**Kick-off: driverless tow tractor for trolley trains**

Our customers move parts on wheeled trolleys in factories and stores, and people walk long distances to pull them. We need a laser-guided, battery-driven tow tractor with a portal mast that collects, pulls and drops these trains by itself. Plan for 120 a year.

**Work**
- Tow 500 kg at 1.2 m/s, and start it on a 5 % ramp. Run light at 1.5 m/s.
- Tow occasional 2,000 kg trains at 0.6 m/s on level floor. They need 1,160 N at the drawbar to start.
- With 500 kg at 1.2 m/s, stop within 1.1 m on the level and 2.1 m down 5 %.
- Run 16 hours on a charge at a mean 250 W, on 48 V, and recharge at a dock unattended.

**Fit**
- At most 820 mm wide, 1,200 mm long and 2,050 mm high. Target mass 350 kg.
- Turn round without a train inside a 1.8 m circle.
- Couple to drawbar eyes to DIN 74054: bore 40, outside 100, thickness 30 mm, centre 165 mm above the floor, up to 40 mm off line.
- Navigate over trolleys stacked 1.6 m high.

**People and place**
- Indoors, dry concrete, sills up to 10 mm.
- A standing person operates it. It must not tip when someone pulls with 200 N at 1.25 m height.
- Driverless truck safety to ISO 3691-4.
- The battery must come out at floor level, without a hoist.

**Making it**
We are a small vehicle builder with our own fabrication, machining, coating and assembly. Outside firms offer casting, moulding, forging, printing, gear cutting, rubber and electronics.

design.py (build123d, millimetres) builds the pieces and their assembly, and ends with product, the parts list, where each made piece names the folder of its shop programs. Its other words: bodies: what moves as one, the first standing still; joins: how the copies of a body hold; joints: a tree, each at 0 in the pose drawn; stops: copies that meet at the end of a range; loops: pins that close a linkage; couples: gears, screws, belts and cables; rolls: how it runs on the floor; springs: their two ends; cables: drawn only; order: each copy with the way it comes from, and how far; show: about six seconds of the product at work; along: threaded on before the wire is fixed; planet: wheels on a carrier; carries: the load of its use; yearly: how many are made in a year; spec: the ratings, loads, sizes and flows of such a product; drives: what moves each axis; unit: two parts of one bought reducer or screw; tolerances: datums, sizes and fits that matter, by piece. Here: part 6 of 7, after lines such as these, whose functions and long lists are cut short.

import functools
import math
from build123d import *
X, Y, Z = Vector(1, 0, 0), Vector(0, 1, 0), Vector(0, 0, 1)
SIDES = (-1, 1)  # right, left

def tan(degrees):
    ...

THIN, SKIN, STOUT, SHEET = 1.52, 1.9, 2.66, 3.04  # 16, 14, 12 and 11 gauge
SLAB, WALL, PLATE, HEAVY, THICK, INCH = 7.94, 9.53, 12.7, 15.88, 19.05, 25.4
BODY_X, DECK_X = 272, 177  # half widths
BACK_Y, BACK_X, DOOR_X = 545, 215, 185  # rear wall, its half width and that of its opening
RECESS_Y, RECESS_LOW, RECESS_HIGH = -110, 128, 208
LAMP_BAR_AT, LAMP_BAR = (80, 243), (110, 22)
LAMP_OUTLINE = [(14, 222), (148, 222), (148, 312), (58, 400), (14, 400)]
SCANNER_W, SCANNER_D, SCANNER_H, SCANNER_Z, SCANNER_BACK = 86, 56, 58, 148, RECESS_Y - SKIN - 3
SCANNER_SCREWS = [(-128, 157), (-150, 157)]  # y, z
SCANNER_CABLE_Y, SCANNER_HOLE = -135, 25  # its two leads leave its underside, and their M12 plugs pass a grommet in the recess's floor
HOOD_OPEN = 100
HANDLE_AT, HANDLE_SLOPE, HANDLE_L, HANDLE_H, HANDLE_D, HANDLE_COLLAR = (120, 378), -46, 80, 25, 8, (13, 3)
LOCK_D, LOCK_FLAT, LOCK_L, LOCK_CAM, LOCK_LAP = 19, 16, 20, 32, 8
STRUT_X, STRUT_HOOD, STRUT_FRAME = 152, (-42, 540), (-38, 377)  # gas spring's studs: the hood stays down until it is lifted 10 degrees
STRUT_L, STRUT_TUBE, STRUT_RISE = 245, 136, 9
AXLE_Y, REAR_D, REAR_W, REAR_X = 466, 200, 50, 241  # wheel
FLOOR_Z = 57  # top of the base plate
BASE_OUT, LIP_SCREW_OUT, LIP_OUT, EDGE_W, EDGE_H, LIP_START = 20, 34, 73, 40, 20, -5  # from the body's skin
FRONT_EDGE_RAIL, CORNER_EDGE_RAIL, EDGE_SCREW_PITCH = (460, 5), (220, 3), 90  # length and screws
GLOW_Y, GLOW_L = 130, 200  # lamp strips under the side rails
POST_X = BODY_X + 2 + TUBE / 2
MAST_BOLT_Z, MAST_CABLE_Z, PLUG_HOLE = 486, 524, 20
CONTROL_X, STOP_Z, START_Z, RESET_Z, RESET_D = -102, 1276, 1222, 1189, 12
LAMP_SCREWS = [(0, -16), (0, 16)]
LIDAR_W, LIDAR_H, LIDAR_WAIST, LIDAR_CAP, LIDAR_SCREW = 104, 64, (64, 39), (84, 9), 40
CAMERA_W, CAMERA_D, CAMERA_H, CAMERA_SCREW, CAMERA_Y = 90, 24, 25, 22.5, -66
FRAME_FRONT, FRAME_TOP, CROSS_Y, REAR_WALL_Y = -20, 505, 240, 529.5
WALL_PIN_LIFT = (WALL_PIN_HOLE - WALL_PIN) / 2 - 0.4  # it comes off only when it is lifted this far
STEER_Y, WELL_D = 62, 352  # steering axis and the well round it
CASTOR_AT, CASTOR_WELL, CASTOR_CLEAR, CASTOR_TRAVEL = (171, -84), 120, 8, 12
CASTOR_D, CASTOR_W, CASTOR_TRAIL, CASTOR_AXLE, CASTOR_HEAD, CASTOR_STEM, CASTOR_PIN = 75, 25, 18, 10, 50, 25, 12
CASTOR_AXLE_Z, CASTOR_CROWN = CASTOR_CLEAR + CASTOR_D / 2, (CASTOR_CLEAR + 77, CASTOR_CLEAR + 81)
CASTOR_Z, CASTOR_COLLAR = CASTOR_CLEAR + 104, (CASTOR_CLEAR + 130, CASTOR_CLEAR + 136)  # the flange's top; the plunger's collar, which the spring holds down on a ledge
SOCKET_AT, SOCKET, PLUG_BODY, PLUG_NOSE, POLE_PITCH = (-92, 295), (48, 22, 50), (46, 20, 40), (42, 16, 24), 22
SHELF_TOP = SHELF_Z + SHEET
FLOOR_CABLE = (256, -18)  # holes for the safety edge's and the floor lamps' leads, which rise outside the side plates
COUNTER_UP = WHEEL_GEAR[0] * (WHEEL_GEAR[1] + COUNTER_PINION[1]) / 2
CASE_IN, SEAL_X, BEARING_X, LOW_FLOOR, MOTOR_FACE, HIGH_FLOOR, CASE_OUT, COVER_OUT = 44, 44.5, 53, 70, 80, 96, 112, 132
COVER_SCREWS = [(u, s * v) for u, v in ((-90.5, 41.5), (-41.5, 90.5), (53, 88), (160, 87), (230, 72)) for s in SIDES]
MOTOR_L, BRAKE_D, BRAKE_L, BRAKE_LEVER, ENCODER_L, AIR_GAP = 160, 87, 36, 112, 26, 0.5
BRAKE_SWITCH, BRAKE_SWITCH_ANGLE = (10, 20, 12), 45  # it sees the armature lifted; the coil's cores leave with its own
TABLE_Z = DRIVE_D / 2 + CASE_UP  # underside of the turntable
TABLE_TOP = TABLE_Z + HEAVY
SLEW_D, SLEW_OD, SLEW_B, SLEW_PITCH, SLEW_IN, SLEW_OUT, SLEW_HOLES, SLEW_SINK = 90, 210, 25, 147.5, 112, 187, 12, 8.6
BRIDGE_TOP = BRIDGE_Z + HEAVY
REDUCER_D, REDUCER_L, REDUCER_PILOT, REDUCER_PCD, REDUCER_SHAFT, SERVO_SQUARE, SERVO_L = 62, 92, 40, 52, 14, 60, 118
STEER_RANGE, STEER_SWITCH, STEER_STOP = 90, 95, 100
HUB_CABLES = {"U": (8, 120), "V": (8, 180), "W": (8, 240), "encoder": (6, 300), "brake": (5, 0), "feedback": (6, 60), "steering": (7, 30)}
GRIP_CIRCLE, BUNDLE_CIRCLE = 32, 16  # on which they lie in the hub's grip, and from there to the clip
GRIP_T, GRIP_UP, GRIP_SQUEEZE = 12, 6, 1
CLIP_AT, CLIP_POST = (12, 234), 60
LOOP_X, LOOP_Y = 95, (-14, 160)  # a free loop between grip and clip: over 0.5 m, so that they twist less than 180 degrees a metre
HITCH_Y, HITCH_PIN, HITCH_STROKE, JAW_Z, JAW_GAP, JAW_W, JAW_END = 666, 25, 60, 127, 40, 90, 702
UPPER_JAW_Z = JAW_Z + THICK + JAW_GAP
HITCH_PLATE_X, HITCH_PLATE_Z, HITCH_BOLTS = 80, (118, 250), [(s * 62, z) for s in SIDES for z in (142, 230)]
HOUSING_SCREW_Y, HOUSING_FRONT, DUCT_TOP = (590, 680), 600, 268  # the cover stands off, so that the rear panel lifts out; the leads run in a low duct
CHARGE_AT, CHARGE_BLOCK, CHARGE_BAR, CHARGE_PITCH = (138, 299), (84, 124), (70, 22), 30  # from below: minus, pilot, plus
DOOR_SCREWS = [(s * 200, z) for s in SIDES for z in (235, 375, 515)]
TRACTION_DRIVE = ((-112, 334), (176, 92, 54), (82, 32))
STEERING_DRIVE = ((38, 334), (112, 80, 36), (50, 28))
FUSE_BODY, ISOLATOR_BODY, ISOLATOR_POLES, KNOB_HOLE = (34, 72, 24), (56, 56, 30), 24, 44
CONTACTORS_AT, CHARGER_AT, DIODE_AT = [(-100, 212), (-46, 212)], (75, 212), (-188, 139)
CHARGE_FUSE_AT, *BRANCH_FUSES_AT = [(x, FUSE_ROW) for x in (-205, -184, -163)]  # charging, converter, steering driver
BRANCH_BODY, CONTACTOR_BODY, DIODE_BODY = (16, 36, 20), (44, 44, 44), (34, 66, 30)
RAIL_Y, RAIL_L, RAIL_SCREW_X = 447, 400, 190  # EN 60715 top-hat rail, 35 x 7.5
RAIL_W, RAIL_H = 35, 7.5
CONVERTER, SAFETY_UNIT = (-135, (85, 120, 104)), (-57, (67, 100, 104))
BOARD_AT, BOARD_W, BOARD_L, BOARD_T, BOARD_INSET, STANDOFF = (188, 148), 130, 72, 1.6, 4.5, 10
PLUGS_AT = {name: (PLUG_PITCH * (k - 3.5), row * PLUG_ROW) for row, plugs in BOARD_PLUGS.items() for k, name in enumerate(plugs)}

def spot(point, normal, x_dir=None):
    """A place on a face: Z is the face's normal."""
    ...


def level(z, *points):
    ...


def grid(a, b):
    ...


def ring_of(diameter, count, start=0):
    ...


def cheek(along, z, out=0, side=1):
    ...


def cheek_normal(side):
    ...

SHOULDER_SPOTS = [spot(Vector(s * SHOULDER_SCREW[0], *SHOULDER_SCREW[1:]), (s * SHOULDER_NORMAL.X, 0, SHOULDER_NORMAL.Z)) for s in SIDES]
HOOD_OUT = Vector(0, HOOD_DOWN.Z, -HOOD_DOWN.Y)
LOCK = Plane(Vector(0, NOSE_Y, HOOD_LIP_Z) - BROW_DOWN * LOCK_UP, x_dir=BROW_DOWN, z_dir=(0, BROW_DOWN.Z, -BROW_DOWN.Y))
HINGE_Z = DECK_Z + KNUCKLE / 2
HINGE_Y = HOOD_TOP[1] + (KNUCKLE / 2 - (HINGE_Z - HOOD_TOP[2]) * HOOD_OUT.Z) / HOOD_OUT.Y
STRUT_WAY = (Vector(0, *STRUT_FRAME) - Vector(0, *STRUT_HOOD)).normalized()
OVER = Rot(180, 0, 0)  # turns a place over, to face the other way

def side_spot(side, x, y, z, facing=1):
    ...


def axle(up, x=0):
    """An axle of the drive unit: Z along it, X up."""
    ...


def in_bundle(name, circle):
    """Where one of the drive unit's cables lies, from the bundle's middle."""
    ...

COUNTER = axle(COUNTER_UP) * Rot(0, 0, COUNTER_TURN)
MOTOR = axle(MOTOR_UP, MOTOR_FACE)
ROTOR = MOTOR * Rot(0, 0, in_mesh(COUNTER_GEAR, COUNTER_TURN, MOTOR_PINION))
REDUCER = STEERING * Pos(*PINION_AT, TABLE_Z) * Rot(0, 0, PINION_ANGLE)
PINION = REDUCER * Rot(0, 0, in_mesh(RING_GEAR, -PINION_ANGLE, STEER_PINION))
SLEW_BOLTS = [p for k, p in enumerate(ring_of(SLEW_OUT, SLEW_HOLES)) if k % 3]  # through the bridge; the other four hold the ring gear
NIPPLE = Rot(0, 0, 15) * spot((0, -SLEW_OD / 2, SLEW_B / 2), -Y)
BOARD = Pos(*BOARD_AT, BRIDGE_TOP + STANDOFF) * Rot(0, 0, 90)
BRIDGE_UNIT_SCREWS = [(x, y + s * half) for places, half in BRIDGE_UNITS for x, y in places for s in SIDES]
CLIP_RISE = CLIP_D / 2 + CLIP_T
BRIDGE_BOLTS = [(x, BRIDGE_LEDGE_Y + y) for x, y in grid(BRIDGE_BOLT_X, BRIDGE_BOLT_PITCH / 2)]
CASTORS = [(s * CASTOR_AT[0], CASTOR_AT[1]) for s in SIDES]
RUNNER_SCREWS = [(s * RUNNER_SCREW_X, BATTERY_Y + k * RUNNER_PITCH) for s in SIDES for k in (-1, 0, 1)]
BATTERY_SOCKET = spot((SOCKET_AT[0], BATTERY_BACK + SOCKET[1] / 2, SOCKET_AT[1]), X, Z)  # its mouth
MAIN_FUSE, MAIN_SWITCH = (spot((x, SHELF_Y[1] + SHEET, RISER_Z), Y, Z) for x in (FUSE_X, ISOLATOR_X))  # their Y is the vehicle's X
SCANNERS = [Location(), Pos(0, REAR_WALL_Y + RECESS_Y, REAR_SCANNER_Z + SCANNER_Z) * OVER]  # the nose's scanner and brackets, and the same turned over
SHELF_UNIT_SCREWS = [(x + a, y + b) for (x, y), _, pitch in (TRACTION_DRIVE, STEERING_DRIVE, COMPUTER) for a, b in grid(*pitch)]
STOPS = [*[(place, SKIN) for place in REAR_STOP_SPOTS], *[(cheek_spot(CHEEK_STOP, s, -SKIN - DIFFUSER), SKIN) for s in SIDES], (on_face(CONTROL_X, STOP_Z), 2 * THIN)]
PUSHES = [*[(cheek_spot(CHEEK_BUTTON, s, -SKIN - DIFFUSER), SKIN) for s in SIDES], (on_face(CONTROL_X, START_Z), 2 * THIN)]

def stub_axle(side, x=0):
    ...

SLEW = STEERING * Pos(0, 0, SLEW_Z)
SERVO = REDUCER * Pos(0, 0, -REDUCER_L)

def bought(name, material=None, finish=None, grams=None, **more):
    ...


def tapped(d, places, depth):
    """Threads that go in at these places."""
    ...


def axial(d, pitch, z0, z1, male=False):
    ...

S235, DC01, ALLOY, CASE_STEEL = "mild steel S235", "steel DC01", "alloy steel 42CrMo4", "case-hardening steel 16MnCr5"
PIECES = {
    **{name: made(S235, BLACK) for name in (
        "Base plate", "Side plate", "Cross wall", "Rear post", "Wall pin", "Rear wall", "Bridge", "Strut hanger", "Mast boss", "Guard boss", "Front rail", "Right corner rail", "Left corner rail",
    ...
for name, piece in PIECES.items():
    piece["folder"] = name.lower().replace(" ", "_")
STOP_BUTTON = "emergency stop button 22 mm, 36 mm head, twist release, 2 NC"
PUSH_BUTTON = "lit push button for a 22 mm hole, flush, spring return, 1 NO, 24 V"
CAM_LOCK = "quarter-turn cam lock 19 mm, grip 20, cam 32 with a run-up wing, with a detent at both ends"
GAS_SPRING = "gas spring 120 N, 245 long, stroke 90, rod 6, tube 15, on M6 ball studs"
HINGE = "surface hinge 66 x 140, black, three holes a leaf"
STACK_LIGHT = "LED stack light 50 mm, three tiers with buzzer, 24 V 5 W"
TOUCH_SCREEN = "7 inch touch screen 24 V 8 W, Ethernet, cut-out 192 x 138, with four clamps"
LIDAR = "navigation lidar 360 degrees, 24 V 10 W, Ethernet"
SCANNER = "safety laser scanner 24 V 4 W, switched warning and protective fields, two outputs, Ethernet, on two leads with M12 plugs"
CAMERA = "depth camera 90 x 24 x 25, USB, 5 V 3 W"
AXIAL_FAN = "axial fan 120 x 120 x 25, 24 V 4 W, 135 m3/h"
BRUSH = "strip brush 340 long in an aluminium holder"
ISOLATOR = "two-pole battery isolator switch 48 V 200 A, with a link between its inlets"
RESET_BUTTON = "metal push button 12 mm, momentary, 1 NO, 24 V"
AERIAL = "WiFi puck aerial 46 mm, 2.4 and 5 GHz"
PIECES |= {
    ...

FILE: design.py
    "Converter": bought("isolated DC converter 48 V to 24 V, 300 W, fused, for rail", "aluminium", "aluminium", 1100),
    "Safety controller": bought("safety controller 24 V 8 W, two channels, with speed and angle monitor, an isolated current loop and relay outputs, for rail", "PC", "yellow plastic", 480),
    "Motion controller": bought("motion controller with inertial sensor, 24 V 8 W, CAN, Ethernet, for rail", "PC", "dark grey plastic", 480),
    "Ethernet switch": bought("Ethernet switch, 8 ports with 24 V over Ethernet, 24 V 4 W, for rail", "aluminium", "dark grey paint", 250),
    "WiFi client": bought("WiFi client 24 V 5 W, for rail", "aluminium", "grey paint", 320),
    "Isolator": bought(ISOLATOR, "PA6", "black plastic", 220),
    "Isolator knob": bought(ISOLATOR, "PA6", "red plastic", 15),
    "Main fuse": bought("fuse 100 A 58 V in a covered holder", "PA6", "black plastic", 110),
    "Branch fuse": bought("slow fuse 15 A 58 V in a holder", "PA6", "black plastic", 25),
    **{name: bought("DC contactor 48 V 100 A, coil 24 V 4 W with suppressor, with mirror contacts", "PA6", "black plastic", 210) for name in ("Contactor", "Charging contactor")},
    "Charging diode": bought("blocking diode module 100 V 100 A, insulated base", "PBT and copper", "black plastic", 160),
    "Charging fuse": bought("slow fuse 50 A 58 V in a holder", "PA6", "black plastic", 25),
    "Safety edge": bought("safety edge 20 x 40 with a clip foot, overtravel 20, mitred, 8.2 k, 24 V", "rubber EPDM", "black rubber", 400),
    **{f"{name} edge rail": bought(f"aluminium C-rail 20 x 9 for a safety edge, {length} long, drilled", "aluminium", "black paint", round(0.18 * length))
       for name, (length, _) in (("Front", FRONT_EDGE_RAIL), ("Corner", CORNER_EDGE_RAIL))},
    "Brush holder": bought(BRUSH, "aluminium", "aluminium", 110),
    "Brush bristles": bought(BRUSH, "PA6", "black plastic", 35),
    "Floor lamp": bought("LED strip 200 mm, blue, 24 V 2 W, self-adhesive", "silicone", "#40c8ff plastic", 10),
    "Cheek lamp": bought("LED strip 110 mm, blue and white, 24 V 2 W, self-adhesive", "silicone", "#40c8ff plastic", 5),
    "Safety scanner case": bought(SCANNER, "aluminium", "black paint", 330, threads=tapped(4, [side_spot(s, SCANNER_W / 2, y - SCANNER_BACK, z - SCANNER_Z) for s in SIDES for y, z in SCANNER_SCREWS], 9)),
    "Safety scanner window": bought(SCANNER, "PC", "black plastic", 60),
    "Stop button body": bought(STOP_BUTTON, "pa6", "black plastic", 14, threads=axial(22, 1.5, -13, -0.5, True)),
    "Stop button head": bought(STOP_BUTTON, "pa6", "#9c1424 plastic", 14),
    "Stop button nut": bought(STOP_BUTTON, "pa6", "grey plastic", 4, threads=axial(22, 1.5, 0, 6)),
    "Stop button contacts": bought(STOP_BUTTON, "pa6", "grey plastic", 28),
    "Push button barrel": bought(PUSH_BUTTON, "pa66", "black plastic", 12, threads=axial(22, 1.5, -13, -0.5, True)),
    "Blue button": bought(PUSH_BUTTON, "pc", "#1478f0 plastic", 2.5),
    "Green button": bought(PUSH_BUTTON, "pc", "#1c8a60 plastic", 2.5),
    "Push button nut": bought(PUSH_BUTTON, "pa66", "grey plastic", 3, threads=axial(22, 1.5, 0, 6)),
    "Push button contacts": bought(PUSH_BUTTON, "pa66", "grey plastic", 30),
    "Reset button": bought(RESET_BUTTON, "stainless steel", "stainless steel", 9, threads=axial(RESET_D, 1, -20, -0.5, True)),
    "Reset button nut": bought(RESET_BUTTON, "brass", "nickel", 4, threads=axial(RESET_D, 1, 0, 4)),
    "Aerial": bought(AERIAL, "ABS", "black plastic", 45, threads=axial(12, 1, -12, -0.5, True)),
    "Aerial nut": bought(AERIAL, "brass", "nickel", 4, threads=axial(12, 1, 0, 4)),
    "Fan frame": bought(AXIAL_FAN, "pbt, glass-filled", "black plastic", 102),
    "Fan rotor": bought(AXIAL_FAN, "pbt, glass-filled", "dark grey plastic", 70),
    "Fan guard": bought("finger guard for a 120 mm fan", "pa66", "black plastic", 14),
    "Filter holder": bought("filter frame for a 120 mm fan", "PP", "black plastic", 12),
    "Filter mat": bought("filter mat 120 x 120 x 6, 30 ppi", "foam", "black rubber", 3),
    "Filter cover": bought("snap-on filter cover for a 120 mm fan", "PP", "black plastic", 16),
    "Hinge deck leaf": bought(HINGE, "zinc", "black paint", 130),
    "Hinge hood leaf": bought(HINGE, "zinc", "black paint", 110),
    "Handle collar": bought("handle collar 4.3 x 13 x 3, black", "PA6", "black plastic", 0.4),
    "Handle": bought("bow handle 80 x 29, 8 mm, tapped M4", "stainless steel", "stainless steel", 48, threads=tapped(4, [Pos(s * HANDLE_L / 2, 0) * OVER for s in SIDES], 9)),
    "Lock barrel": bought(CAM_LOCK, "zinc die-cast", "chrome", 18, threads=axial(LOCK_D, 1, 0, -LOCK_L, True)),
    "Lock plug": bought(CAM_LOCK, "zinc die-cast", "chrome", 13),
    "Lock cam": bought(CAM_LOCK, "zinc steel", "zinc steel", 10),
    "Lock nut": bought(CAM_LOCK, "zinc steel", "zinc steel", 3, threads=axial(LOCK_D, 1, 0, 3)),
    "Gas spring stud": bought(GAS_SPRING, "zinc steel", "zinc steel", 6, threads=axial(6, 1, 0, -10, True)),
    "Gas spring tube": bought(GAS_SPRING, S235, "black paint", 66),
    "Gas spring rod": bought(GAS_SPRING, "steel C35", "chrome", 34),
    "Lidar base": bought(LIDAR, "aluminium", "#2a2d31 paint", 620, threads=tapped(5, [Pos(*p) * OVER for p in grid(LIDAR_SCREW, LIDAR_SCREW)], 10)),
    "Lidar window": bought(LIDAR, "PC", "#c0142c plastic", 150),
    "Lidar cap": bought(LIDAR, "PC", "black plastic", 30),
    "Camera case": bought(CAMERA, "aluminium", "#2a2d31 paint", 70, threads=tapped(4, [p for s in SIDES for p in (Pos(s * CAMERA_SCREW, 0) * OVER, spot((s * CAMERA_SCREW, CAMERA_D / 2, CAMERA_H / 2), Y))], 7.5)),
    "Camera window": bought(CAMERA, "glass", "#14383c plastic", 4),
    "Stack light base": bought(STACK_LIGHT, "PC", "black plastic", 60, threads=tapped(4, [Pos(*p) * OVER for p in LAMP_SCREWS], 12)),
    "Stack light lens": bought(STACK_LIGHT, "PC", "#e6e6ec plastic", 25),
    "Stack light ring": bought(STACK_LIGHT, "PC", "black plastic", 10),
    "Stack light buzzer": bought(STACK_LIGHT, "PC", "black plastic", 45),
    "Touch screen case": bought(TOUCH_SCREEN, "ABS", "#34323c plastic", 480),
    "Touch screen glass": bought(TOUCH_SCREEN, "glass", "#46c3ee plastic", 50),
    "Touch screen clamp": bought(TOUCH_SCREEN, "PA6", "black plastic", 5),
}
for name in ("Hinge", "Shoulder", "Guard", "Lip bracket", "Rear panel"):  # these heads are bright
    PIECES[f"{name} screw, thread lock"]["finish"] = "zinc steel"


def copies(name, *numbers):
    """The copies of a piece with these numbers; a pair in brackets stands for all from the first to the last."""
    return [f"{name}-{k}" for n in numbers for k in (range(n[0], n[1] + 1) if isinstance(n, tuple) else [n])]


def every(name, count):
    return copies(name, (1, count))


def one_of(*names):
    return [f"{name}-1" for name in names]


def join(how, copy, *others):
    return [[copy, other, how] for other in others]


def put(names, way=None, travel=0, **more):
    return {"put": [names] if isinstance(names, str) else names, **({"from": list(way), "travel": travel} if way else {}), **more}


def group(name, *steps):
    return {"group": name, "steps": list(steps)}


def hinge(name, on, place, axis, **more):
    return {"name": name, "type": "hinge", "on": on, "moves": name, "at": list(place), "axis": list(axis), **more}


def normal(place):
    return place.z_axis.direction


BODIES = {
    "frame": [],
    "steering": [*one_of("Gear case", "Gear cover", "Shaft seal", "Wheel bearing outer ring", "Tail bearing outer ring", "Traction motor case", "Traction motor brake", "Traction motor encoder",
                         "Turntable", "Slewing hub", "Cable grip", "Slewing bearing inner ring", "Steering reducer case", "Steering motor case", "Stop post", "Stop post screw, thread lock"),
                 *one_of("Brake release lever", "Breather", "End cap"), *every("Oil plug", 2),
                 *every("Gear cover screw, thread lock", len(COVER_SCREWS)), *every("Dowel", 4), *every("Counter bearing outer ring", 2), *every("Traction motor screw, thread lock", 4), *every("Turntable screw, thread lock", 4),
                 *every("Inner ring screw, thread lock", SLEW_HOLES), *every("Reducer screw, thread lock", 4), *every("Steering motor screw, thread lock", 4)],
    "traction": [*one_of("Wheel shaft", "Wheel gear key", "Wheel gear", "Gear spacer", "Circlip", "Wheel bearing inner ring", "Tail bearing inner ring", "Drive wheel", "Drive tyre"), *every("Wheel screw, thread lock", 6)],
    "countershaft": [*one_of("Countershaft", "Counter gear key", "Counter gear"), *every("Counter bearing inner ring", 2)],
    "traction rotor": one_of("Traction motor rotor", "Motor key", "Motor pinion", "Motor pinion washer", "Motor pinion screw, thread lock"),
    "steering pinion": one_of("Steering reducer output", "Steering key", "Steering pinion", "Steering pinion washer", "Steering pinion screw, thread lock"),
    "steering rotor": one_of("Steering motor rotor", "Steering motor key", "Steering reducer input"),
    "right wheel": ["Rear wheel-1", "Rear tyre-1", *copies("Rear bearing outer ring", 1, 2)],
    "left wheel": ["Rear wheel-2", "Rear tyre-2", *copies("Rear bearing outer ring", 3, 4)],
    **{f"{side} castor {part}": [f"Castor {part}-{k}"] for k, side in enumerate(("right", "left"), 1) for part in ("plunger", "fork", "wheel")},
    "hitch": one_of("Hitch pin", "Spring pin", "Hitch actuator rod"),
    "hood": [*one_of("Hood middle", "Right hood wing", "Left hood wing", "Strut lug", "Lock barrel", "Lock nut", "Gas spring stud"), *every("Hinge hood leaf", 2),
             *copies("Clinch nut M5", (7, 12)), *copies("Hinge screw, thread lock", (7, 12)), *every("Handle", 2), *every("Handle collar", 4), *every("Handle screw, thread lock", 4)],
    "lock": one_of("Lock plug", "Lock cam"),
    "gas spring": ["Gas spring tube-1"],
    "gas spring rod": ["Gas spring rod-1"],
}

RAILS = one_of("Right side rail", "Right corner rail", "Front rail", "Left corner rail", "Left side rail")
PORTAL = ["Right post-1", "Rafter-1", "Top bar-1", "Rafter-2", "Left post-1"]
TIERS = ["Stack light base-1", "Stack light lens-1", "Stack light ring-1", "Stack light lens-2", "Stack light ring-2", "Stack light lens-3", "Stack light buzzer-1"]
JOINS = [
    *join("weld", "Base plate-1", *every("Side plate", 2), "Cross wall-1", *every("Rear post", 2), *RAILS),
    *join("weld", "Side plate-1", "Cross wall-1", "Rear post-1", "Bridge ledge-1", "Mast boss-1", *copies("Guard boss", 1, 2)),
    *join("weld", "Side plate-2", "Cross wall-1", "Rear post-2", "Bridge ledge-2", "Mast boss-2", *copies("Guard boss", 3, 4)),
    *join("weld", "Cross wall-1", *every("Bridge ledge", 2)),
    *join("weld", "Rear post-1", "Wall pin-1"),
    *join("weld", "Rear post-2", "Wall pin-2"),
    *join("weld", "Bridge-1", "Strut hanger-1"),
    *[[a, b, "weld"] for chain in (RAILS, PORTAL) for a, b in zip(chain, chain[1:])],
    *join("weld", "Lip plate-1", *every("Lip bracket", 2)),
    *[[side, end, "weld"] for side in one_of("Right side", "Left side") for end in one_of("Rear cap", "Nose")],
    *join("weld", "Lid-1", *every("Lid foot", 2)),
    *join("weld", "Nose-1", "Recess liner-1", "Lock keeper-1", *every("Weld stud", 6)),
    *join("weld", "Hood middle-1", "Right hood wing-1", "Left hood wing-1", "Strut lug-1"),
    *join("weld", "Hitch plate-1", "Lower clevis plate-1", "Upper clevis plate-1"),
    *join("weld", "Lower clevis plate-1", "Hitch throat-1", *every("Hitch cheek", 2), "Guide plate-1"),
    *join("weld", "Upper clevis plate-1", "Hitch throat-1", *every("Hitch cheek", 2), *every("Actuator post", 2)),
    *[[sheet, side, "weld"] for sheet in one_of("Hitch cover", "Hitch cover front") for side in every("Hitch cover side", 2)],
    *join("weld", "Right post-1", "Crossbar-1", "Foot plug-1", "Lamp bracket-1"),
    *join("weld", "Left post-1", "Crossbar-1", "Foot plug-2"),
    *join("weld", "Top bar-1", "Sensor housing-1"),
    *join("weld", "Crossbar-1", "Screen back-1"),
    # Clinch nuts, studs, the plugs' ribs, the rims of seal and end cap, and the spring pin are drawn at the size of their holes, as they sit when pressed in
    *join("press", "Lid-1", *copies("Clinch nut M5", (1, 6))),
    *join("press", "Right side-1", *copies("Clinch nut M5", (13, 15))),
    *join("press", "Left side-1", *copies("Clinch nut M5", (16, 18))),
    *join("press", "Hood middle-1", *copies("Clinch nut M5", (7, 12))),
    *join("press", "Recess liner-1", *copies("Clinch nut M5", 19, 20)),
    *join("press", "Cover bracket-1", "Clinch nut M5-21"),
    *join("press", "Cover bracket-2", "Clinch nut M5-22"),
    *join("press", "Electrical plate-1", *copies("Clinch nut M4", (1, 14)), *copies("Clinch nut M5", (23, 26))),
    *join("press", "Battery runner-1", "Clinch nut M5-27"),
    *join("press", "Battery runner-2", "Clinch nut M5-28"),
    *join("press", "Battery-1", "Battery plug-1"),
    *join("press", "Screen back-1", *copies("Clinch nut M4", (15, 18))),
    *join("press", "Battery tray-1", *every("Strap stud", 4)),
    *join("press", "Slewing hub-1", "Cable grip-1"),
    *join("press", "Screen box-1", *every("Clinch nut M3", 4)),
    *join("press", "Right side rail-1", "Rail plug-1"),
    *join("press", "Left side rail-1", "Rail plug-2"),
    *join("press", "Rear wheel-1", *copies("Rear bearing outer ring", 1, 2)),
    *join("press", "Rear wheel-2", *copies("Rear bearing outer ring", 3, 4)),
    *join("press", "Gear case-1", "Shaft seal-1", "End cap-1", "Wheel bearing outer ring-1", "Counter bearing outer ring-1", *every("Dowel", 4)),
    *join("press", "Wheel shaft-1", "Wheel bearing inner ring-1", "Wheel gear-1", "Tail bearing inner ring-1"),
    *join("press", "Countershaft-1", "Counter gear-1", *every("Counter bearing inner ring", 2)),
    *join("press", "Lower clevis plate-1", "Hitch bush-1"),
    *join("press", "Upper clevis plate-1", "Hitch bush-2"),
    *join("press", "Hitch pin-1", "Spring pin-1"),
    *[[a, b, "press"] for a, b in zip(TIERS, TIERS[1:])],
    *join("press", "Isolator-1", "Isolator knob-1"),
    *join("crimp", "Brush holder-1", "Brush bristles-1"),
    *join("glue", "Battery strap-1", "Strap pad-1"),
    *join("glue", "Battery strap-2", "Strap pad-2"),
    *join("glue", "Lock keeper-1", *every("Hood pad", 2)),
    *join("glue", "Right side rail-1", "Floor lamp-1"),
    *join("glue", "Left side rail-1", "Floor lamp-2"),
    *join("glue", "Diffuser-1", "Cheek lamp-1"),
    *join("glue", "Diffuser-2", "Cheek lamp-2"),
    *join("snap", "Equipment rail-1", *one_of("Converter", "Safety controller", "Motion controller", "Ethernet switch", "WiFi client")),
    *join("snap", "Safety edge-1", "Front edge rail-1", *every("Corner edge rail", 2)),
    *join("snap", "Filter cover-1", "Filter holder-1"),
    *join("snap", "Actuator pin-1", "E-clip-1"),
    *join("snap", "Right post-1", *copies("Hole plug", (1, 3))),
    *join("snap", "Left post-1", *copies("Hole plug", (4, 6))),
]


def castor_joints(side, x, y):
    plunger, fork, wheel = (f"{side} castor {part}" for part in ("plunger", "fork", "wheel"))
    return [{"name": plunger, "type": "slide", "on": "frame", "moves": plunger, "at": [x, y, CASTOR_Z], "axis": list(Z), "range": [0, CASTOR_TRAVEL]},
            hinge(fork, plunger, (x, y, CASTOR_CROWN[1]), Z), hinge(wheel, fork, (x, y + CASTOR_TRAIL, CASTOR_AXLE_Z), X)]


JOINTS = [
    hinge("steering", "frame", SLEW.position, Z, range=[-STEER_RANGE, STEER_RANGE]),  # the limit switches trip at STEER_SWITCH, and the post meets a block at STEER_STOP
    hinge("traction", "steering", axle(0, BEARING_X).position, X),
    hinge("countershaft", "steering", axle(COUNTER_UP, LOW_FLOOR).position, X),
    hinge("traction rotor", "steering", MOTOR.position, X),
    hinge("steering pinion", "steering", REDUCER.position, Z),
    hinge("steering rotor", "steering", SERVO.position, Z),
    *[hinge(name, "frame", stub_axle(s, REAR_X + REAR_W / 2).position, X) for name, s in zip(("right wheel", "left wheel"), SIDES)],
    *castor_joints("right", *CASTORS[0]), *castor_joints("left", *CASTORS[1]),
    {"name": "hitch", "type": "slide", "on": "frame", "moves": "hitch", "at": [0, HITCH_Y, UPPER_JAW_Z], "axis": list(Z), "range": [0, HITCH_STROKE]},
    hinge("hood", "frame", (0, HINGE_Y, HINGE_Z), -X, range=[0, HOOD_OPEN], after={"lock": 90}, holds_by=["Gas spring tube-1", "Gas spring rod-1"]),
    hinge("lock", "hood", LOCK.origin, LOCK.z_dir, range=[0, 90], holds_by=["Lock barrel-1", "Lock plug-1"]),
    hinge("gas spring", "hood", (STRUT_X + STRUT_RISE, *STRUT_HOOD), X),  # its two ends are ball joints
    {"name": "gas spring rod", "type": "slide", "on": "gas spring", "moves": "gas spring rod", "at": [STRUT_X + STRUT_RISE, *STRUT_FRAME], "axis": list(STRUT_WAY)},
]

CHEEKS = [cheek_normal(s) for s in SIDES]
CHASSIS_STEPS = [
    put("Base plate-1"), put(every("Side plate", 2), Z, 30), put("Cross wall-1", Z, 460), put(every("Rear post", 2), Z, 340), put(every("Wall pin", 2), Y, 30),
    put(every("Bridge ledge", 2), Z, 100),  # both are screwed to a flat jig while they are welded, so that their tops lie in one plane
    put(["Mast boss-1", *copies("Guard boss", 1, 2)], -X, 70), put(["Mast boss-2", *copies("Guard boss", 3, 4)], X, 70),
    *[put(rail, Z, 50) for rail in RAILS], put(every("Rail plug", 2), Y, 25), put(every("Floor grommet", 2), Z, 60),
]


def rear_wheel_steps(k, out):
    inner, outer = ([f"Rear bearing {part} ring-{n}" for part in ("inner", "outer")] for n in (2 * k - 1, 2 * k))
    return [put(f"Stub axle-{k}", -out, 110), put(copies("Axle screw, thread lock", (4 * k - 3, 4 * k)), -out, 30),
            group(f"rear wheel {k}", put([f"Rear wheel-{k}", f"Rear tyre-{k}"]), put(inner, -out, 25), put(f"Wheel spacer-{k}", out, 40), put(outer, out, 25)),
            put(f"@rear wheel {k}", out, 90), put(f"Axle washer-{k}", out, 35), put(f"Axle nut-{k}", out, 35)]

DRIVE_UNIT_STEPS = [
    put("Gear case-1"), put("Shaft seal-1", -X, 15), put(one_of("Wheel bearing inner ring", "Wheel bearing outer ring"), X, 70),
    put(one_of("Counter bearing inner ring", "Counter bearing outer ring"), X, 65), put("Wheel shaft-1", -X, 95),
    put("Wheel gear key-1", path=[[0, 0, 6], [50, 0, 0]]), put("Wheel gear-1", X, 65), put("Gear spacer-1", X, 40),
    group("countershaft", put("Countershaft-1"), put("Counter gear key-1", COUNTER.x_axis.direction, 10), put("Counter gear-1", X, 35), put(["Counter bearing inner ring-2", "Counter bearing outer ring-2"], X, 20)),
    put("@countershaft", X, 80), put("End cap-1", -X, 15),  # a tube anvil, 26 x 21, backs the inner ring through the case's floor, so no force passes the balls
    put(one_of("Tail bearing inner ring", "Tail bearing outer ring"), X, 25), put("Circlip-1", X, 10),
    group("traction motor", put(one_of("Traction motor case", "Traction motor brake", "Brake release lever", "Traction motor encoder", "Traction motor rotor")), put("Motor key-1", ROTOR.x_axis.direction, 10),
          put("Motor pinion-1", X, 30), put("Motor pinion washer-1", X, 10), put("Motor pinion screw, thread lock-1", X, 20)),
    put("@traction motor", -X, 90), put(every("Traction motor screw, thread lock", 4), -X, 30), put(every("Dowel", 2), X, 20),
    put("Gear cover-1", X, 25), put(every("Gear cover screw, thread lock", len(COVER_SCREWS)), X, 40), put([*every("Oil plug", 2), "Breather-1"], X, 15),
    put(one_of("Drive wheel", "Drive tyre"), -X, 40), put(every("Wheel screw, thread lock", 6), -X, 40),
    put(copies("Dowel", 3, 4), Z, 20), put("Turntable-1", Z, 20), put(every("Turntable screw, thread lock", 4), Z, 45),
    group("steering gearmotor", put(one_of("Steering reducer case", "Steering reducer output", "Steering reducer input")),
          group("steering motor", put(one_of("Steering motor case", "Steering motor rotor")), put("Steering motor key-1", SERVO.x_axis.direction, 10)),
          put("@steering motor", -Z, 40), put(every("Steering motor screw, thread lock", 4), -Z, 25)),
    put("@steering gearmotor", -Z, 45), put(every("Reducer screw, thread lock", 4), Z, 35), put("Steering key-1", PINION.x_axis.direction, 10),
    put("Steering pinion-1", Z, 30), put("Steering pinion washer-1", Z, 10), put("Steering pinion screw, thread lock-1", Z, 20),
    put("Stop post-1", Z, 20), put("Stop post screw, thread lock-1", -Z, 45), put("Slewing hub-1", Z, 20), put("Cable grip-1", Z, 35),
    group("slewing ring", put("Ring gear-1"), put(one_of("Slewing bearing inner ring", "Slewing bearing outer ring"), Z, 15), put(every("Ring gear screw, thread lock", 4), Z, 45),
          put("Grease nipple-1", normal(NIPPLE), 15)),
    put("@slewing ring", Z, 50), put(every("Inner ring screw, thread lock", SLEW_HOLES), Z, 65),
]


def button_steps(kind, k, place, front):
    """A button goes in from outside; its ring nut and contact block follow from behind."""
    return [put(front, normal(place), 20), put(f"{kind} nut-{k}", -normal(place), 16), put(f"{kind} contacts-{k}", -normal(place), 8)]


def stop_steps(k):
    return button_steps("Stop button", k, STOPS[k - 1][0], [f"Stop button body-{k}", f"Stop button head-{k}"])


def push_steps(k, button):
    return button_steps("Push button", k, PUSHES[k - 1][0], [f"Push button barrel-{k}", button])


def to_cheek(out):
    """The way to a cheek's back, from the body's open underside."""
    return [list(out * -40), [out.X * -60, 120, 0], [0, 0, -400]]


def cheek_steps(k, out):
    from_below = to_cheek(out)
    return [put(copies("Lamp spacer", (3 * k - 2, 3 * k)), path=from_below),
            group(f"diffuser {k}", put(f"Diffuser-{k}"), put(f"Cheek lamp-{k}", -Z, 10)), put(f"@diffuser {k}", path=from_below),
            group(f"button plate {k}", put(f"Button plate-{k}"), *stop_steps(k + 2), *push_steps(k, f"Blue button-{k}")), put(f"@button plate {k}", path=from_below),
            put(copies("Lamp nut", (3 * k - 2, 3 * k)), path=[list(out * -70), [0, 120, 0], [0, 0, -400]])]


HOOD_STEPS = [
    put("Hood middle-1"), put(copies("Clinch nut M5", (7, 12)), -HOOD_OUT, 10), put("Right hood wing-1", -X, 30), put("Left hood wing-1", X, 30), put("Strut lug-1", -HOOD_OUT, 20),
    *[step for k, out in enumerate(CHEEKS, 1) for step in (put(copies("Handle collar", 2 * k - 1, 2 * k), out, 15), put(f"Handle-{k}", out, 15), put(copies("Handle screw, thread lock", 2 * k - 1, 2 * k), -out, 15))],
    put(one_of("Lock barrel", "Lock plug"), LOCK.z_dir, 25), put("Lock nut-1", -LOCK.z_dir, 20), put("Gas spring stud-1", X, 15),
    put([*every("Hinge deck leaf", 2), *every("Hinge hood leaf", 2)], HOOD_OUT, 15), put(copies("Hinge screw, thread lock", (7, 12)), HOOD_OUT, 15),
]

BODY_STEPS = [
    put("Rear cap-1"),
    *[step for name, out, nuts in (("Right side", -X, (13, 15)), ("Left side", X, (16, 18)))
      for step in (group(name.lower(), put(f"{name}-1"), put(copies("Clinch nut M5", nuts), -Y, 10)), put(f"@{name.lower()}", out, 90))],
    group("nose", put("Nose-1"), group("recess liner", put("Recess liner-1"), put(copies("Clinch nut M5", 19, 20), Y, 10)), put("@recess liner", -Z, 170), put("Lock keeper-1", Y, 30)),
    put("@nose", -Y, 30), *[put(copies("Weld stud", (3 * k - 2, 3 * k)), path=to_cheek(out)) for k, out in enumerate(CHEEKS, 1)],
    # The body is coated here.
    put(every("Hood pad", 2), -Y, 15), put("Body grommet-1", Z, 15), put("Proximity switch nut-7", -Y, 15),
    group("hood switch", put("Hood switch-1"), put("Proximity switch nut-8", -Y, 15)), put("@hood switch", Y, 20), *cheek_steps(1, CHEEKS[0]), *cheek_steps(2, CHEEKS[1]), *stop_steps(1), *stop_steps(2),
]

BATTERY_STEPS = [
    put("Battery tray-1"), put(every("Strap stud", 4), -Z, 20), put("Battery-1", Z, 30),
    *[step for k in (1, 2) for step in (group(f"strap {k}", put(f"Battery strap-{k}"), put(f"Strap pad-{k}", Y, 50)), put(f"@strap {k}", Z, 320))], put(every("Strap nut", 4), Z, 20),
]

HITCH_STEPS = [
    put("Hitch plate-1"), put("Lower clevis plate-1", Y, 20), put("Hitch throat-1", Z, 20), put(every("Hitch cheek", 2), Z, 50), put("Upper clevis plate-1", Y, 160), put("Guide plate-1", Y, 20),
    put(every("Actuator post", 2), Z, 20), put("Hitch bush-1", -Z, 25), put("Hitch bush-2", Z, 25), put("Drawbar switch nut-2", X, 60),
    group("drawbar switch", put("Drawbar switch-1"), put("Drawbar switch nut-1", Y, 10)), put("@drawbar switch", Y, 150),
]


def scanner_steps(k, out):
    return [put([f"{side} scanner bracket-{k}" for side in ("Right", "Left")], out, 80), put(copies("Scanner bracket screw, thread lock", 2 * k - 1, 2 * k), out, 90),
            put([f"Safety scanner {part}-{k}" for part in ("case", "window")], out, 80),
            put(copies("Scanner screw, thread lock", 4 * k - 3, 4 * k - 2), -X, 15), put(copies("Scanner screw, thread lock", 4 * k - 1, 4 * k), X, 15)]


TAILGATE_STEPS = [
    put("Rear wall-1"), *scanner_steps(2, Y),
    group("charging block", put("Charging block-1"), put(every("Charging sleeve", 10), Y, 25), put(every("Charging contact", 3), Y, 15), put(every("Charging washer", 6), -Y, 10), put(every("Contact screw, thread lock", 6), -Y, 40)),
    put("@charging block", Y, 30), put(copies("Charging washer", (7, 10)), Y, 15), put(every("Charging block screw, thread lock", 4), Y, 40),
    group("hitch", *HITCH_STEPS), put("@hitch", Y, 100), put(every("Hitch screw, thread lock", 4), -Y, 35),
    group("hitch pin", put(one_of("Hitch actuator case", "Hitch actuator rod")), put("Hitch pin-1", -Z, 30), put("Spring pin-1", X, 40)),
    put("@hitch pin", Z, 360), put(every("Actuator sleeve", 2), Z, 30), put("Actuator pin-1", -X, 85), put("E-clip-1", Z, 25),
    group("hitch cover", put("Hitch cover-1"), put("Hitch cover front-1", -Y, 10), put("Hitch cover side-1", -X, 10), put("Hitch cover side-2", X, 10)), put("@hitch cover", Z, 300),
    put(copies("Hitch cover screw, thread lock", 1, 2), -X, 15), put(copies("Hitch cover screw, thread lock", 3, 4), X, 15),
]

MAST_STEPS = [
    put("Crossbar-1"), put("Right post-1", -X, 20), put("Left post-1", X, 20), put(every("Rafter", 2), -Y, 50), put("Top bar-1", -Y, 50), put(every("Foot plug", 2), -Z, 15),
    put("Sensor housing-1", Z, 20), put("Lamp bracket-1", -Y, 20),
    group("screen back", put("Screen back-1"), put(copies("Clinch nut M4", 15, 16), -Z, 10), put(copies("Clinch nut M4", 17, 18), Z, 10)), put("@screen back", -Y, 30),
    put("Post grommet-1", X, 15), put("Post grommet-2", -X, 15), put(["Lead grommet-1", *every("Screen grommet", 2)], -Y, 70), put("Camera grommet-1", Z, 15),
    put(one_of("Lidar base", "Lidar window", "Lidar cap"), Z, 70), put(every("Lidar screw, thread lock", 4), -Z, 20),
    put(one_of("Camera case", "Camera window"), -Y, 30), put(copies("Camera screw, thread lock", 1, 2), -Z, 20),
    put(TIERS, Z, 20), put(every("Stack light washer", 2), -Z, 35), put(every("Stack light screw", 2), -Z, 45),
    group("screen box", put("Screen box-1"), put(every("Clinch nut M3", 4), Y, 10), put("Faceplate-1", -Y, 10), put(every("Faceplate screw, thread lock", 4), -Y, 15),
          put(one_of("Touch screen case", "Touch screen glass"), -Y, 55), put(every("Touch screen clamp", 4), Y, 40), *stop_steps(5), *push_steps(3, "Green button-1"),
          put("Reset button-1", -Y, 30), put("Reset button nut-1", Y, 25)),
    put("@screen box", -Y, 60), put(copies("Screen box screw, thread lock", 1, 2), Z, 15), put(copies("Screen box screw, thread lock", 3, 4), -Z, 15),
]

LIP_STEPS = [
    put("Lip plate-1"), put(every("Lip bracket", 2), Z, 15),
    *[step for rail, screws, out in (("Front edge rail-1", (1, 5), -Y), ("Corner edge rail-1", (6, 8), CHEEKS[0]), ("Corner edge rail-2", (9, 11), CHEEKS[1]))
      for step in (put(rail, out, 15), put(copies("Edge rail screw, thread lock", screws), out, 25))],
    put("Safety edge-1", -Y, 30),
]

ORDER = [
    *CHASSIS_STEPS, *rear_wheel_steps(1, -X), *rear_wheel_steps(2, X),
    *[put(copies("Ballast", k, k + 2), path=[[0, 0, 35], [0, -270, 0]]) for k in (1, 2)],
    *[step for k, out in ((1, -X), (3, X)) for step in (put(copies("Ballast screw", k, k + 1), -out, 90), put(copies("Ballast nut", k, k + 1), out, 25))],
    put("Nose ballast-1", Z, 60), put(every("Nose ballast screw, thread lock", 2), Z, 70), put(every("Corner ballast", 2), Z, 450),
    *[step for k, out in ((1, -X), (2, X)) for step in (put(copies("Corner ballast screw, thread lock", 2 * k - 1, 2 * k), out, 40),
                                                        put([f"Castor {part}-{k}" for part in ("guide", "spring", "plunger", "fork", "wheel")], -Z, 170))],
    put(every("Castor screw, thread lock", 4), -Z, 110),
    group("bridge", put("Bridge-1"), put("Strut hanger-1", -Z, 20)), put("@bridge", Z, 190), put(every("Ledge screw, thread lock", len(BRIDGE_BOLTS)), Z, 45),
    *[step for k in (1, 2) for step in (group(f"runner {k}", put(f"Battery runner-{k}"), put(f"Clinch nut M5-{26 + k}", -Z, 10)), put(f"@runner {k}", path=[[SIDES[k - 1] * -20, 0, 0], [0, 0, 340]]))],
    put(every("Runner screw, thread lock", len(RUNNER_SCREWS)), Z, 20),
    put(every("Proximity switch", 3), Z, 25), put(copies("Proximity switch nut", 1, 3, 5), -Z, 10), put(copies("Proximity switch nut", 2, 4, 6), Z, 35),
    put(every("Stop block", 2), -Z, 20), put(every("Stop block screw, thread lock", 4), Z, 40),
    group("drive unit", *DRIVE_UNIT_STEPS), put("@drive unit", -Z, 450), put(every("Bridge screw, thread lock", len(SLEW_BOLTS)), Z, 65),
    group("battery", *BATTERY_STEPS), put("@battery", Y, 390), put(every("Tray screw, thread lock", 2), Z, 20), put(every("Tray stop screw, thread lock", 2), Z, 20),
    group("electrical plate", put("Electrical plate-1"), put(copies("Clinch nut M4", (1, 14)), -Z, 25), put(copies("Clinch nut M5", (23, 26)), -Y, 10),
          put(one_of("Main fuse", "Isolator", "Isolator knob"), Y, 15), put(copies("Switchgear screw, thread lock", (len(BRIDGE_UNIT_SCREWS) + 5, len(BRIDGE_UNIT_SCREWS) + 8)), Y, 20),
          put(one_of("Traction driver", "Steering driver", "Computer", "Equipment rail"), Z, 20),
          put(every("Unit screw, thread lock", len(SHELF_UNIT_SCREWS) + 2), Z, 20), put(one_of("Converter", "Safety controller", "Motion controller", "Ethernet switch", "WiFi client"), Z, 20)),
    put("@electrical plate", Z, 40), put(every("Electrical plate screw, thread lock", 4), Z, 20),
    put([*one_of("Charging contactor", "Charging diode", "Charging fuse"), *every("Branch fuse", 2), *every("Contactor", 2)], Z, 20),
    *[step for k, place in enumerate(SHOULDER_SPOTS, 1) for step in (group(f"cover bracket {k}", put(f"Cover bracket-{k}"), put(f"Clinch nut M5-{20 + k}", -normal(place), 10)), put(f"@cover bracket {k}", Z, 20))],
    put(every("Switchgear screw, thread lock", len(BRIDGE_UNIT_SCREWS) + 4), Z, 20), put(every("Standoff", 4), Z, 15), put("IO board-1", Z, 15), put(every("Board screw, thread lock", 4), Z, 15),
    put("Clip post-1", Z, 20), put("P-clip-1", Z, 15), put("Clip screw, thread lock-1", Z, 15), put("Gas spring stud-2", X, 15),
    group("body", *BODY_STEPS), put("@body", Z, 560),
    *scanner_steps(1, -Y), group("tailgate", *TAILGATE_STEPS), put("@tailgate", path=[[0, 0, WALL_PIN_LIFT], [0, 110, 0]]), put(every("Rear wall screw, thread lock", 4), Y, 110), put(every("Tail cover", 2), Y, 80),
    put("Right guard-1", -X, 60), put("Left guard-1", X, 60), put(copies("Guard screw, thread lock", 1, 2), -X, 25), put(copies("Guard screw, thread lock", 3, 4), X, 25),
    group("lip", *LIP_STEPS), put("@lip", -Y, 60), put(every("Lip screw, thread lock", 4), -Z, 25),
    put(copies("Lip bracket screw, thread lock", 1, 2), CHEEKS[0], 15), put(copies("Lip bracket screw, thread lock", 3, 4), CHEEKS[1], 15),
    put(one_of("Brush holder", "Brush bristles"), -Z, 20), put(every("Brush screw, thread lock", 2), -Z, 15), put(every("Floor lamp", 2), -Z, 15),
    group("mast", *MAST_STEPS), put("@mast", Z, 520), put(every("Mast washer", 2), Y, 35), put(every("Mast foot screw, thread lock", 2), -Z, 70),
    put("Mast screw, thread lock-1", -X, 70), put("Mast screw, thread lock-2", X, 70), put(copies("Hole plug", (1, 3)), -X, 15), put(copies("Hole plug", (4, 6)), X, 15),
    # The leads are laid and tied before the lid goes on.
    group("lid", put("Lid-1"), put(every("Lid foot", 2), -Z, 15), put(copies("Clinch nut M5", (1, 6)), -Z, 10)), put("@lid", path=[[0, 0, 130], [0, 150, 0]]),
    put(every("Lid screw, thread lock", 2), Z, 120), *[put(f"Shoulder screw, thread lock-{k}", normal(place), 15) for k, place in enumerate(SHOULDER_SPOTS, 1)],
    group("hood", *HOOD_STEPS), put("@hood", path=[[0, 0, 40], [0, -200, 160]]), put(copies("Hinge screw, thread lock", (1, 6)), Z, 15),
    put("Lock cam-1", path=[list(LOCK.z_dir * -40), [0, 44, 0], [0, 0, -340]]),
    put(one_of("Gas spring tube", "Gas spring rod"), path=[[14, 0, 0], [0, 0, -48], [0, -36, 0], [-113, 0, 0], [0, 0, -540]]),
    put("Battery plug-1", path=[[30, 0, 0], [0, 60, 0]]),
    group("rear panel", put("Rear panel-1"), put(one_of("Fan frame", "Fan rotor"), -Y, 15), put("Filter holder-1", Y, 15), put(every("Fan screw", 4), Y, 50), put("Fan guard-1", -Y, 15),
          put(every("Fan nut", 4), -Y, 15), put("Filter mat-1", Y, 15), put("Filter cover-1", Y, 15),
          put(["Camera case-2", "Camera window-2"], Y, 15), put(copies("Camera screw, thread lock", 3, 4), -Y, 15), put("Aerial-1", Y, 20), put("Aerial nut-1", -Y, 20)),
    put("@rear panel", path=[[0, 40, 0], [0, 0, 340]]), put(every("Rear panel screw, thread lock", len(DOOR_SCREWS)), Y, 15),
]


def cable(d, finish, *corners, turning=0):
    """A cable by the corners of its way, each rounded to 3.2 diameters. The first corners, as many as turning says, ride on the steering link."""
    p = [Vector(corner) for corner in corners]
    ways = [(b - a).normalized() for a, b in zip(p, p[1:])]
    through = [(0, p[0], ways[0])]
    for k, (a, b) in enumerate(zip(ways, ways[1:]), 1):
        back = 3.2 * d * tan(a.get_angle(b) / 2)
        through += [(k, p[k] - a * back, a), (k, p[k] + b * back, b)] if back > 0.5 else [(k, p[k], a)]
    through.append((len(p) - 1, p[-1], ways[-1]))
    return {"d": d, "finish": f"{finish} rubber", "through": [["steering" if k < turning else "frame", [round(v, 1) for v in point], [round(v, 3) for v in way]] for k, point, way in through]}


def onto(end, z, *via):
    """The last corners of a cable that runs at height z and drops on its terminal."""
    return [*level(z, *via, end), end]


def arch(start, end, z, *via):
    return [start, *onto(end, z, start, *via)]


def terminal(unit, x, row):
    """On a unit on the rail: row -1 is the front one."""
    return (unit[0] + x, RAIL_Y + row * (unit[1][1] / 2 - 9), SHELF_TOP + RAIL_H + unit[1][2] - 12)


def socket(unit, x):
    return (unit[0][0] + x, unit[0][1] + 12 - unit[1][1] / 2, SHELF_TOP + unit[1][2] + 10)


def pad(name):
    return point(BOARD, *PLUGS_AT[name], BOARD_T)


def stud(place, along, body, x=0, y=0):
    """At the side of the front (-1) or rear (1) stud of a unit on the bridge."""
    return (place[0] + x, place[1] + along * (body[1] / 2 - 9) + y, BRIDGE_TOP + body[2] + 4.5)


def stud_top(place, along, body):
    return (*stud(place, along, body)[:2], BRIDGE_TOP + body[2] + 8)


def coil(place, side=1):
    return (place[0] + side * 12, place[1], BRIDGE_TOP + CONTACTOR_BODY[2])


def point(place, *at_):
    return tuple((place * Pos(*at_)).position)


def beside(line, off):
    """The corners of a line that runs this far to the left of another."""
    p = [Vector(corner) for corner in line]
    lefts = [Z.cross(b - a).normalized() for a, b in zip(p, p[1:])]
    return [tuple(corner + (a + b) * (off / (1 + a.dot(b))))[:2] for corner, a, b in zip(p, lefts[:1] + lefts, lefts + lefts[-1:])]


def behind_button(place, *offsets):
    """From a button's terminals straight into the body."""
    return [point(place, 0, 0, -47 - out) for out in (0, *offsets)]


def down_post(side, x, y, z):
    """The corner at which a cable in a post turns into the body."""
    return (side * (POST_X + x), y, MAST_CABLE_Z + z)


def through_hub(name, finish, start, end):
    """From the steering link up through the grip in the hub, round the loop to the clip, and on to a driver. It twists between grip and clip."""
    (x, y), (across, up) = in_bundle(name, GRIP_CIRCLE), in_bundle(name, BUNDLE_CIRCLE)
    loop = [(0, STEER_Y + up), (0, LOOP_Y[0]), *[(LOOP_X, at_) for at_ in LOOP_Y], (CLIP_AT[0], LOOP_Y[1]), (CLIP_AT[0], CLIP_AT[1] + 34)]
    beyond = onto(end, BRIDGE_TOP + CLIP_POST + CLIP_RISE + up, *beside(loop, across))
    return cable(HUB_CABLES[name][0], finish, *start, (x, STEER_Y + y, UNDER_TABLE), (x, STEER_Y + y, TABLE_TOP + GRIP_UP + GRIP_T + 2), *beyond, turning=len(start) + 2)


def cheek_leads(side, name, k):
    """A cheek's stop button, push button and lamp, and the floor lamp on that side: they rise beside the bridge."""
    def to_board(what, z, rise, lane):
        across = [(lane, rise[1]), (lane, pad(f"{name} {what}")[1])] if side < 0 else []
        return onto(pad(f"{name} {what}"), z, rise, *across)

    lamp = [cheek(LAMP_BAR_AT[0] - 30, LAMP_OUTLINE[0][1] - 2, -out, side) for out in (SKIN + 9, 44)]
    hole, low = (side * (FLOOR_CABLE[0] - 2.2), FLOOR_CABLE[1]), FLOOR_Z - PLATE - 10
    strip_x, strip_end = side * (BODY_X + LIP_SCREW_OUT + 4), GLOW_Y - GLOW_L / 2
    return [
        cable(4, "yellow", *behind_button(STOPS[k + 1][0], 16), (side * 186, -40, 400),
              *onto(terminal(SAFETY_UNIT, 9 + 4 * side, -1), 552 + 2 * side, (side * 186, -40), (side * 126, -12), (side * 126, 275))),
        cable(4, "grey", *behind_button(PUSHES[k - 1][0], 16), (side * 154, -86, 345), (side * 180, -30, 440), *to_board("button", 530, (side * 180, -30), 118)),
        cable(3.5, "grey", *lamp, (*lamp[1][:2], 270), (side * 212, -28, 290), *to_board("cheek lamp", 526, (side * 212, -28), 128)),
        cable(3.5, "grey", *level(FLOOR_Z - 2, (strip_x, strip_end), (strip_x, strip_end - 8)), *level(low, (strip_x, 0), hole), *to_board("floor lamp", 534, hole, 123)),
    ]


def hitch_lead(d, finish, x, start, end, z, *via):
    """Through the cover's duct, and up behind the electrical plate."""
    return cable(d, finish, *start, (x, REAR_GAP, DUCT_Z), *onto(end, z, (x, REAR_GAP), *via))


def front_scanner_lead(finish, s, z, end):
    """Down through the recess's floor, over the nose ballast and the corner ballast, and up beside the bridge."""
    y, climb, rise = SCANNER_CABLE_Y + 3 * s, (3 * s - 88, -99), (4 * s - 192, -18)
    return cable(5, finish, (0, y, SCANNER_Z), *level(RECESS_LOW - 14, (0, y), (climb[0], y), climb), *level(228, climb, (-140, 3 * s - 72), rise), *onto(end, z, rise, (4 * s - 150, 80), (4 * s - 150, 350)))


def rear_scanner_lead(finish, s, z, end):
    """Out from under the hitch, and up between the rear wall and the rear panel."""
    start, x = point(SCANNERS[1], 0, SCANNER_CABLE_Y + 3 * s, SCANNER_Z), -HITCH_PLATE_X - 20 + 4 * s
    return cable(5, finish, start, *level(JAW_Z - 6, start, (x, start[1])), (x, REAR_GAP, 200), (x, REAR_GAP, 330), (x + 55, REAR_GAP, 385), *onto(end, z, (x + 55, REAR_GAP)))


def charging_lead(finish, contact, z, x, *beyond):
    """Up in the rear wall's notch, and round the end of the electrical plate's riser. It has slack for setting the wall aside."""
    return cable(7, finish, contact, *level(z, contact, (x, contact[1])), *level(470, (x, contact[1]), (x, 400)), *beyond)


REAR_GAP, DUCT_Z, UNDER_TABLE = (REAR_WALL_Y + BACK_Y) / 2, (HITCH_PLATE_Z[1] + DUCT_TOP) / 2, TABLE_Z - 18
PLUS, MINUS, PILOT = (point(BATTERY_SOCKET, s * POLE_PITCH / 2, 0, PLUG_BODY[2]) for s in (-1, 1, 0))
FUSE_IN, FUSE_OUT = (point(MAIN_FUSE, 0, s * FUSE_BODY[1] / 2, 14) for s in SIDES)
SWITCH_IN = point(MAIN_SWITCH, 0, -ISOLATOR_BODY[1] / 2, 14)
DRIVE_POLE, CHARGE_POLE = (point(MAIN_SWITCH, ISOLATOR_BODY[0] / 2, s * ISOLATOR_POLES / 2, 14) for s in SIDES)
(FIRST, SECOND), (CONVERTER_FUSE, STEERING_FUSE) = CONTACTORS_AT, BRANCH_FUSES_AT
STUD_Z = stud(FIRST, 0, CONTACTOR_BODY)[2]
SERVO_SOCKETS = [point(SERVO, -SERVO_SQUARE / 2 - 10, s * 8, -50) for s in SIDES]
BRAKE_LEAD = point(MOTOR, *ring_of(BRAKE_D + 2 * BRAKE_SWITCH[0] - 4, 1, BRAKE_SWITCH_ANGLE)[0], -MOTOR_L - 7)
EDGE_LEAD = (-FLOOR_CABLE[0] - 2.2, FLOOR_CABLE[1])
CONTACTS = [(CHARGE_AT[0] + x, REAR_WALL_Y - 6, CHARGE_AT[1] + z) for x, z in ((12, CHARGE_PITCH + 5), (-3, -CHARGE_PITCH), (-19, 0))]  # plus, minus, pilot
# Supply rails
#   48 V, 100 A: battery, its plug, main fuse, the isolator's first pole, contactors 1 and 2 in series, traction driver (40 A, 80 A peak).
#   48 V, 15 A: from contactor 2 through a branch fuse to the steering driver (10 A, 30 A peak).
#   48 V, 40 A: plus contact, charging contactor, blocking diode, 50 A fuse, the isolator's second pole, main fuse, battery. With the isolator off, the dock reaches neither battery nor load.
#   24 V, 12.5 A: the converter, fed through the other branch fuse ahead of the contactors, for the controllers, both drivers' logic, the three contactors' coils, computer, sensors, screen and board.
#   24 V, 1 A: the hitch actuator's own supply, which leaves the board and returns to it through two relay contacts of the safety controller.
# Drivers and inputs
#   Traction motor, brake and encoder: traction driver. Steering motor and encoder: steering driver. These seven are torsion cables, and rise through the slewing hub.
#   Five stop buttons, reset and start buttons, hood switch, drawbar switch, safety edge and both scanners: safety controller. Both encoders reach it through the drivers,
#     so it limits the speed, and switches the scanners' fields by speed, direction and steering angle.
#   The brake's release switch has two cores of the brake's cable, and goes on to the safety controller, which allows no start unless it has seen the brake closed.
#   Charging: the safety controller sends an isolated 10 mA out by the pilot contact and back by the minus contact. The dock stays dead until it sees this current.
#     The controller closes the charging contactor only while that loop is shut, the vehicle stands with contactors 1 and 2 open, and no stop button is pressed.
#     The battery's charge enable contact lies in series with that coil, through the plug's pilots, so that its management or a pulled plug drops it too.
#   Hitch actuator, three steering switches, cheek buttons, lamps, stack light and fan: board, on the CAN bus with the battery, both drivers and the motion controller.
#     The safety controller repeats the drawbar switch to the board.
#   Lidar and screen, with their 24 V: Ethernet switch, which also joins both scanners, computer, motion controller, safety controller and WiFi client. Cameras: computer.
#   The fan blows in through its filter; the air passes the drivers and the cross wall's window, and leaves by the wheel's well.
# Stopping
#   A warning field slows the vehicle. A stop cuts the hitch and the charging contactor at once, and has the traction driver brake with 800 N at the tyre; the controller watches that ramp,
#     then takes both drivers' torque and drops contactors 1 and 2. The spring brake gives the same 800 N, so that on loss of power too the vehicle neither tips nor folds against its trailer.
#   The safety controller limits the speed to suit. While the drawbar switch doesn't report clear, it takes the limit for the heaviest train of the site, locked in at commissioning.
#     Light: 1.5 m/s, stops in 0.72 m.  Up to 500 kg: 1.2 m/s, stops in 0.94 m, or 1.9 m down 5 %.  Up to 2000 kg: 0.6 m/s, stops in 0.61 m, or 0.85 m down 1 %, the most for such a train.
#     Astern: 0.3 m/s; so too, when coupled, while the wheel is steered past 7 degrees and for 2 m after. Above 500 kg it gathers speed at 0.1 m/s2.
#   The protective field is 0.5 m longer than the stop, 3 m at most. Only below 0.1 m/s, for docking, is it drawn in; from that speed 2000 kg stop in 18 mm, within the safety edge's overtravel.
# The thin leads have two or more cores. They are tied into looms and end in plugs, but are drawn singly
CABLES = [
    # 48 V
    cable(9, "red", PLUS, (-7, *PLUS[1:]), (-7, *FUSE_IN[1:]), FUSE_IN),
    cable(9, "red", FUSE_OUT, SWITCH_IN),
    cable(9, "red", DRIVE_POLE, *level(STUD_Z, DRIVE_POLE, (DRIVE_POLE[0], 450), (FIRST[0], 280)), stud(FIRST, 1, CONTACTOR_BODY, y=5)),
    cable(9, "red", stud(FIRST, -1, CONTACTOR_BODY, 5), stud(SECOND, -1, CONTACTOR_BODY, -5)),
    cable(9, "red", stud(SECOND, 1, CONTACTOR_BODY, y=5), *onto(socket(TRACTION_DRIVE, SECOND[0] - TRACTION_DRIVE[0][0]), STUD_Z)),
    cable(9, "black", MINUS, (-22, *MINUS[1:]), (-22, 524, 380), *onto(socket(TRACTION_DRIVE, -64), 520, (-22, 524), (-22, 365), (-176, 365))),
    cable(4, "red", *arch(stud_top(SECOND, 1, CONTACTOR_BODY), stud_top(STEERING_FUSE, 1, BRANCH_BODY), 573)),
    cable(4, "red", *arch(stud_top(STEERING_FUSE, -1, BRANCH_BODY), socket(STEERING_DRIVE, -24), 579, (-134, 50), (-134, 250))),
    cable(4, "black", *arch(socket(TRACTION_DRIVE, 76), socket(STEERING_DRIVE, -32), 470)),
    cable(4, "red", *arch(stud_top(FIRST, 1, CONTACTOR_BODY), stud_top(CONVERTER_FUSE, 1, BRANCH_BODY), 568)),
    cable(4, "red", *arch(stud_top(CONVERTER_FUSE, -1, BRANCH_BODY), terminal(CONVERTER, 0, -1), 546, (-166, 70), (-166, 300))),
    cable(4, "black", *arch(socket(TRACTION_DRIVE, -50), terminal(CONVERTER, -27, -1), 512)),
    charging_lead("red", CONTACTS[0], 383, 203, (CHARGER_AT[0], 290, STUD_Z), stud(CHARGER_AT, 1, CONTACTOR_BODY, y=5)),
    cable(7, "red", stud(CHARGER_AT, -1, CONTACTOR_BODY, y=-5), *level(STUD_Z, (CHARGER_AT[0], 163), (-120, 163)), stud(DIODE_AT, 1, DIODE_BODY, 5)),
    cable(7, "red", stud(DIODE_AT, -1, DIODE_BODY, y=-5), stud(CHARGE_FUSE_AT, 1, BRANCH_BODY, y=5)),
    cable(9, "red", *arch(stud_top(CHARGE_FUSE_AT, -1, BRANCH_BODY), CHARGE_POLE, 556, (CHARGE_FUSE_AT[0], 150), (-160, 215), (-160, 275), (CHARGE_POLE[0], 480))),
    charging_lead("black", CONTACTS[1], 374, 211, (190, 345, 462), (-90, 345, 462), *onto(socket(TRACTION_DRIVE, -38), 476, (-130, 345))),
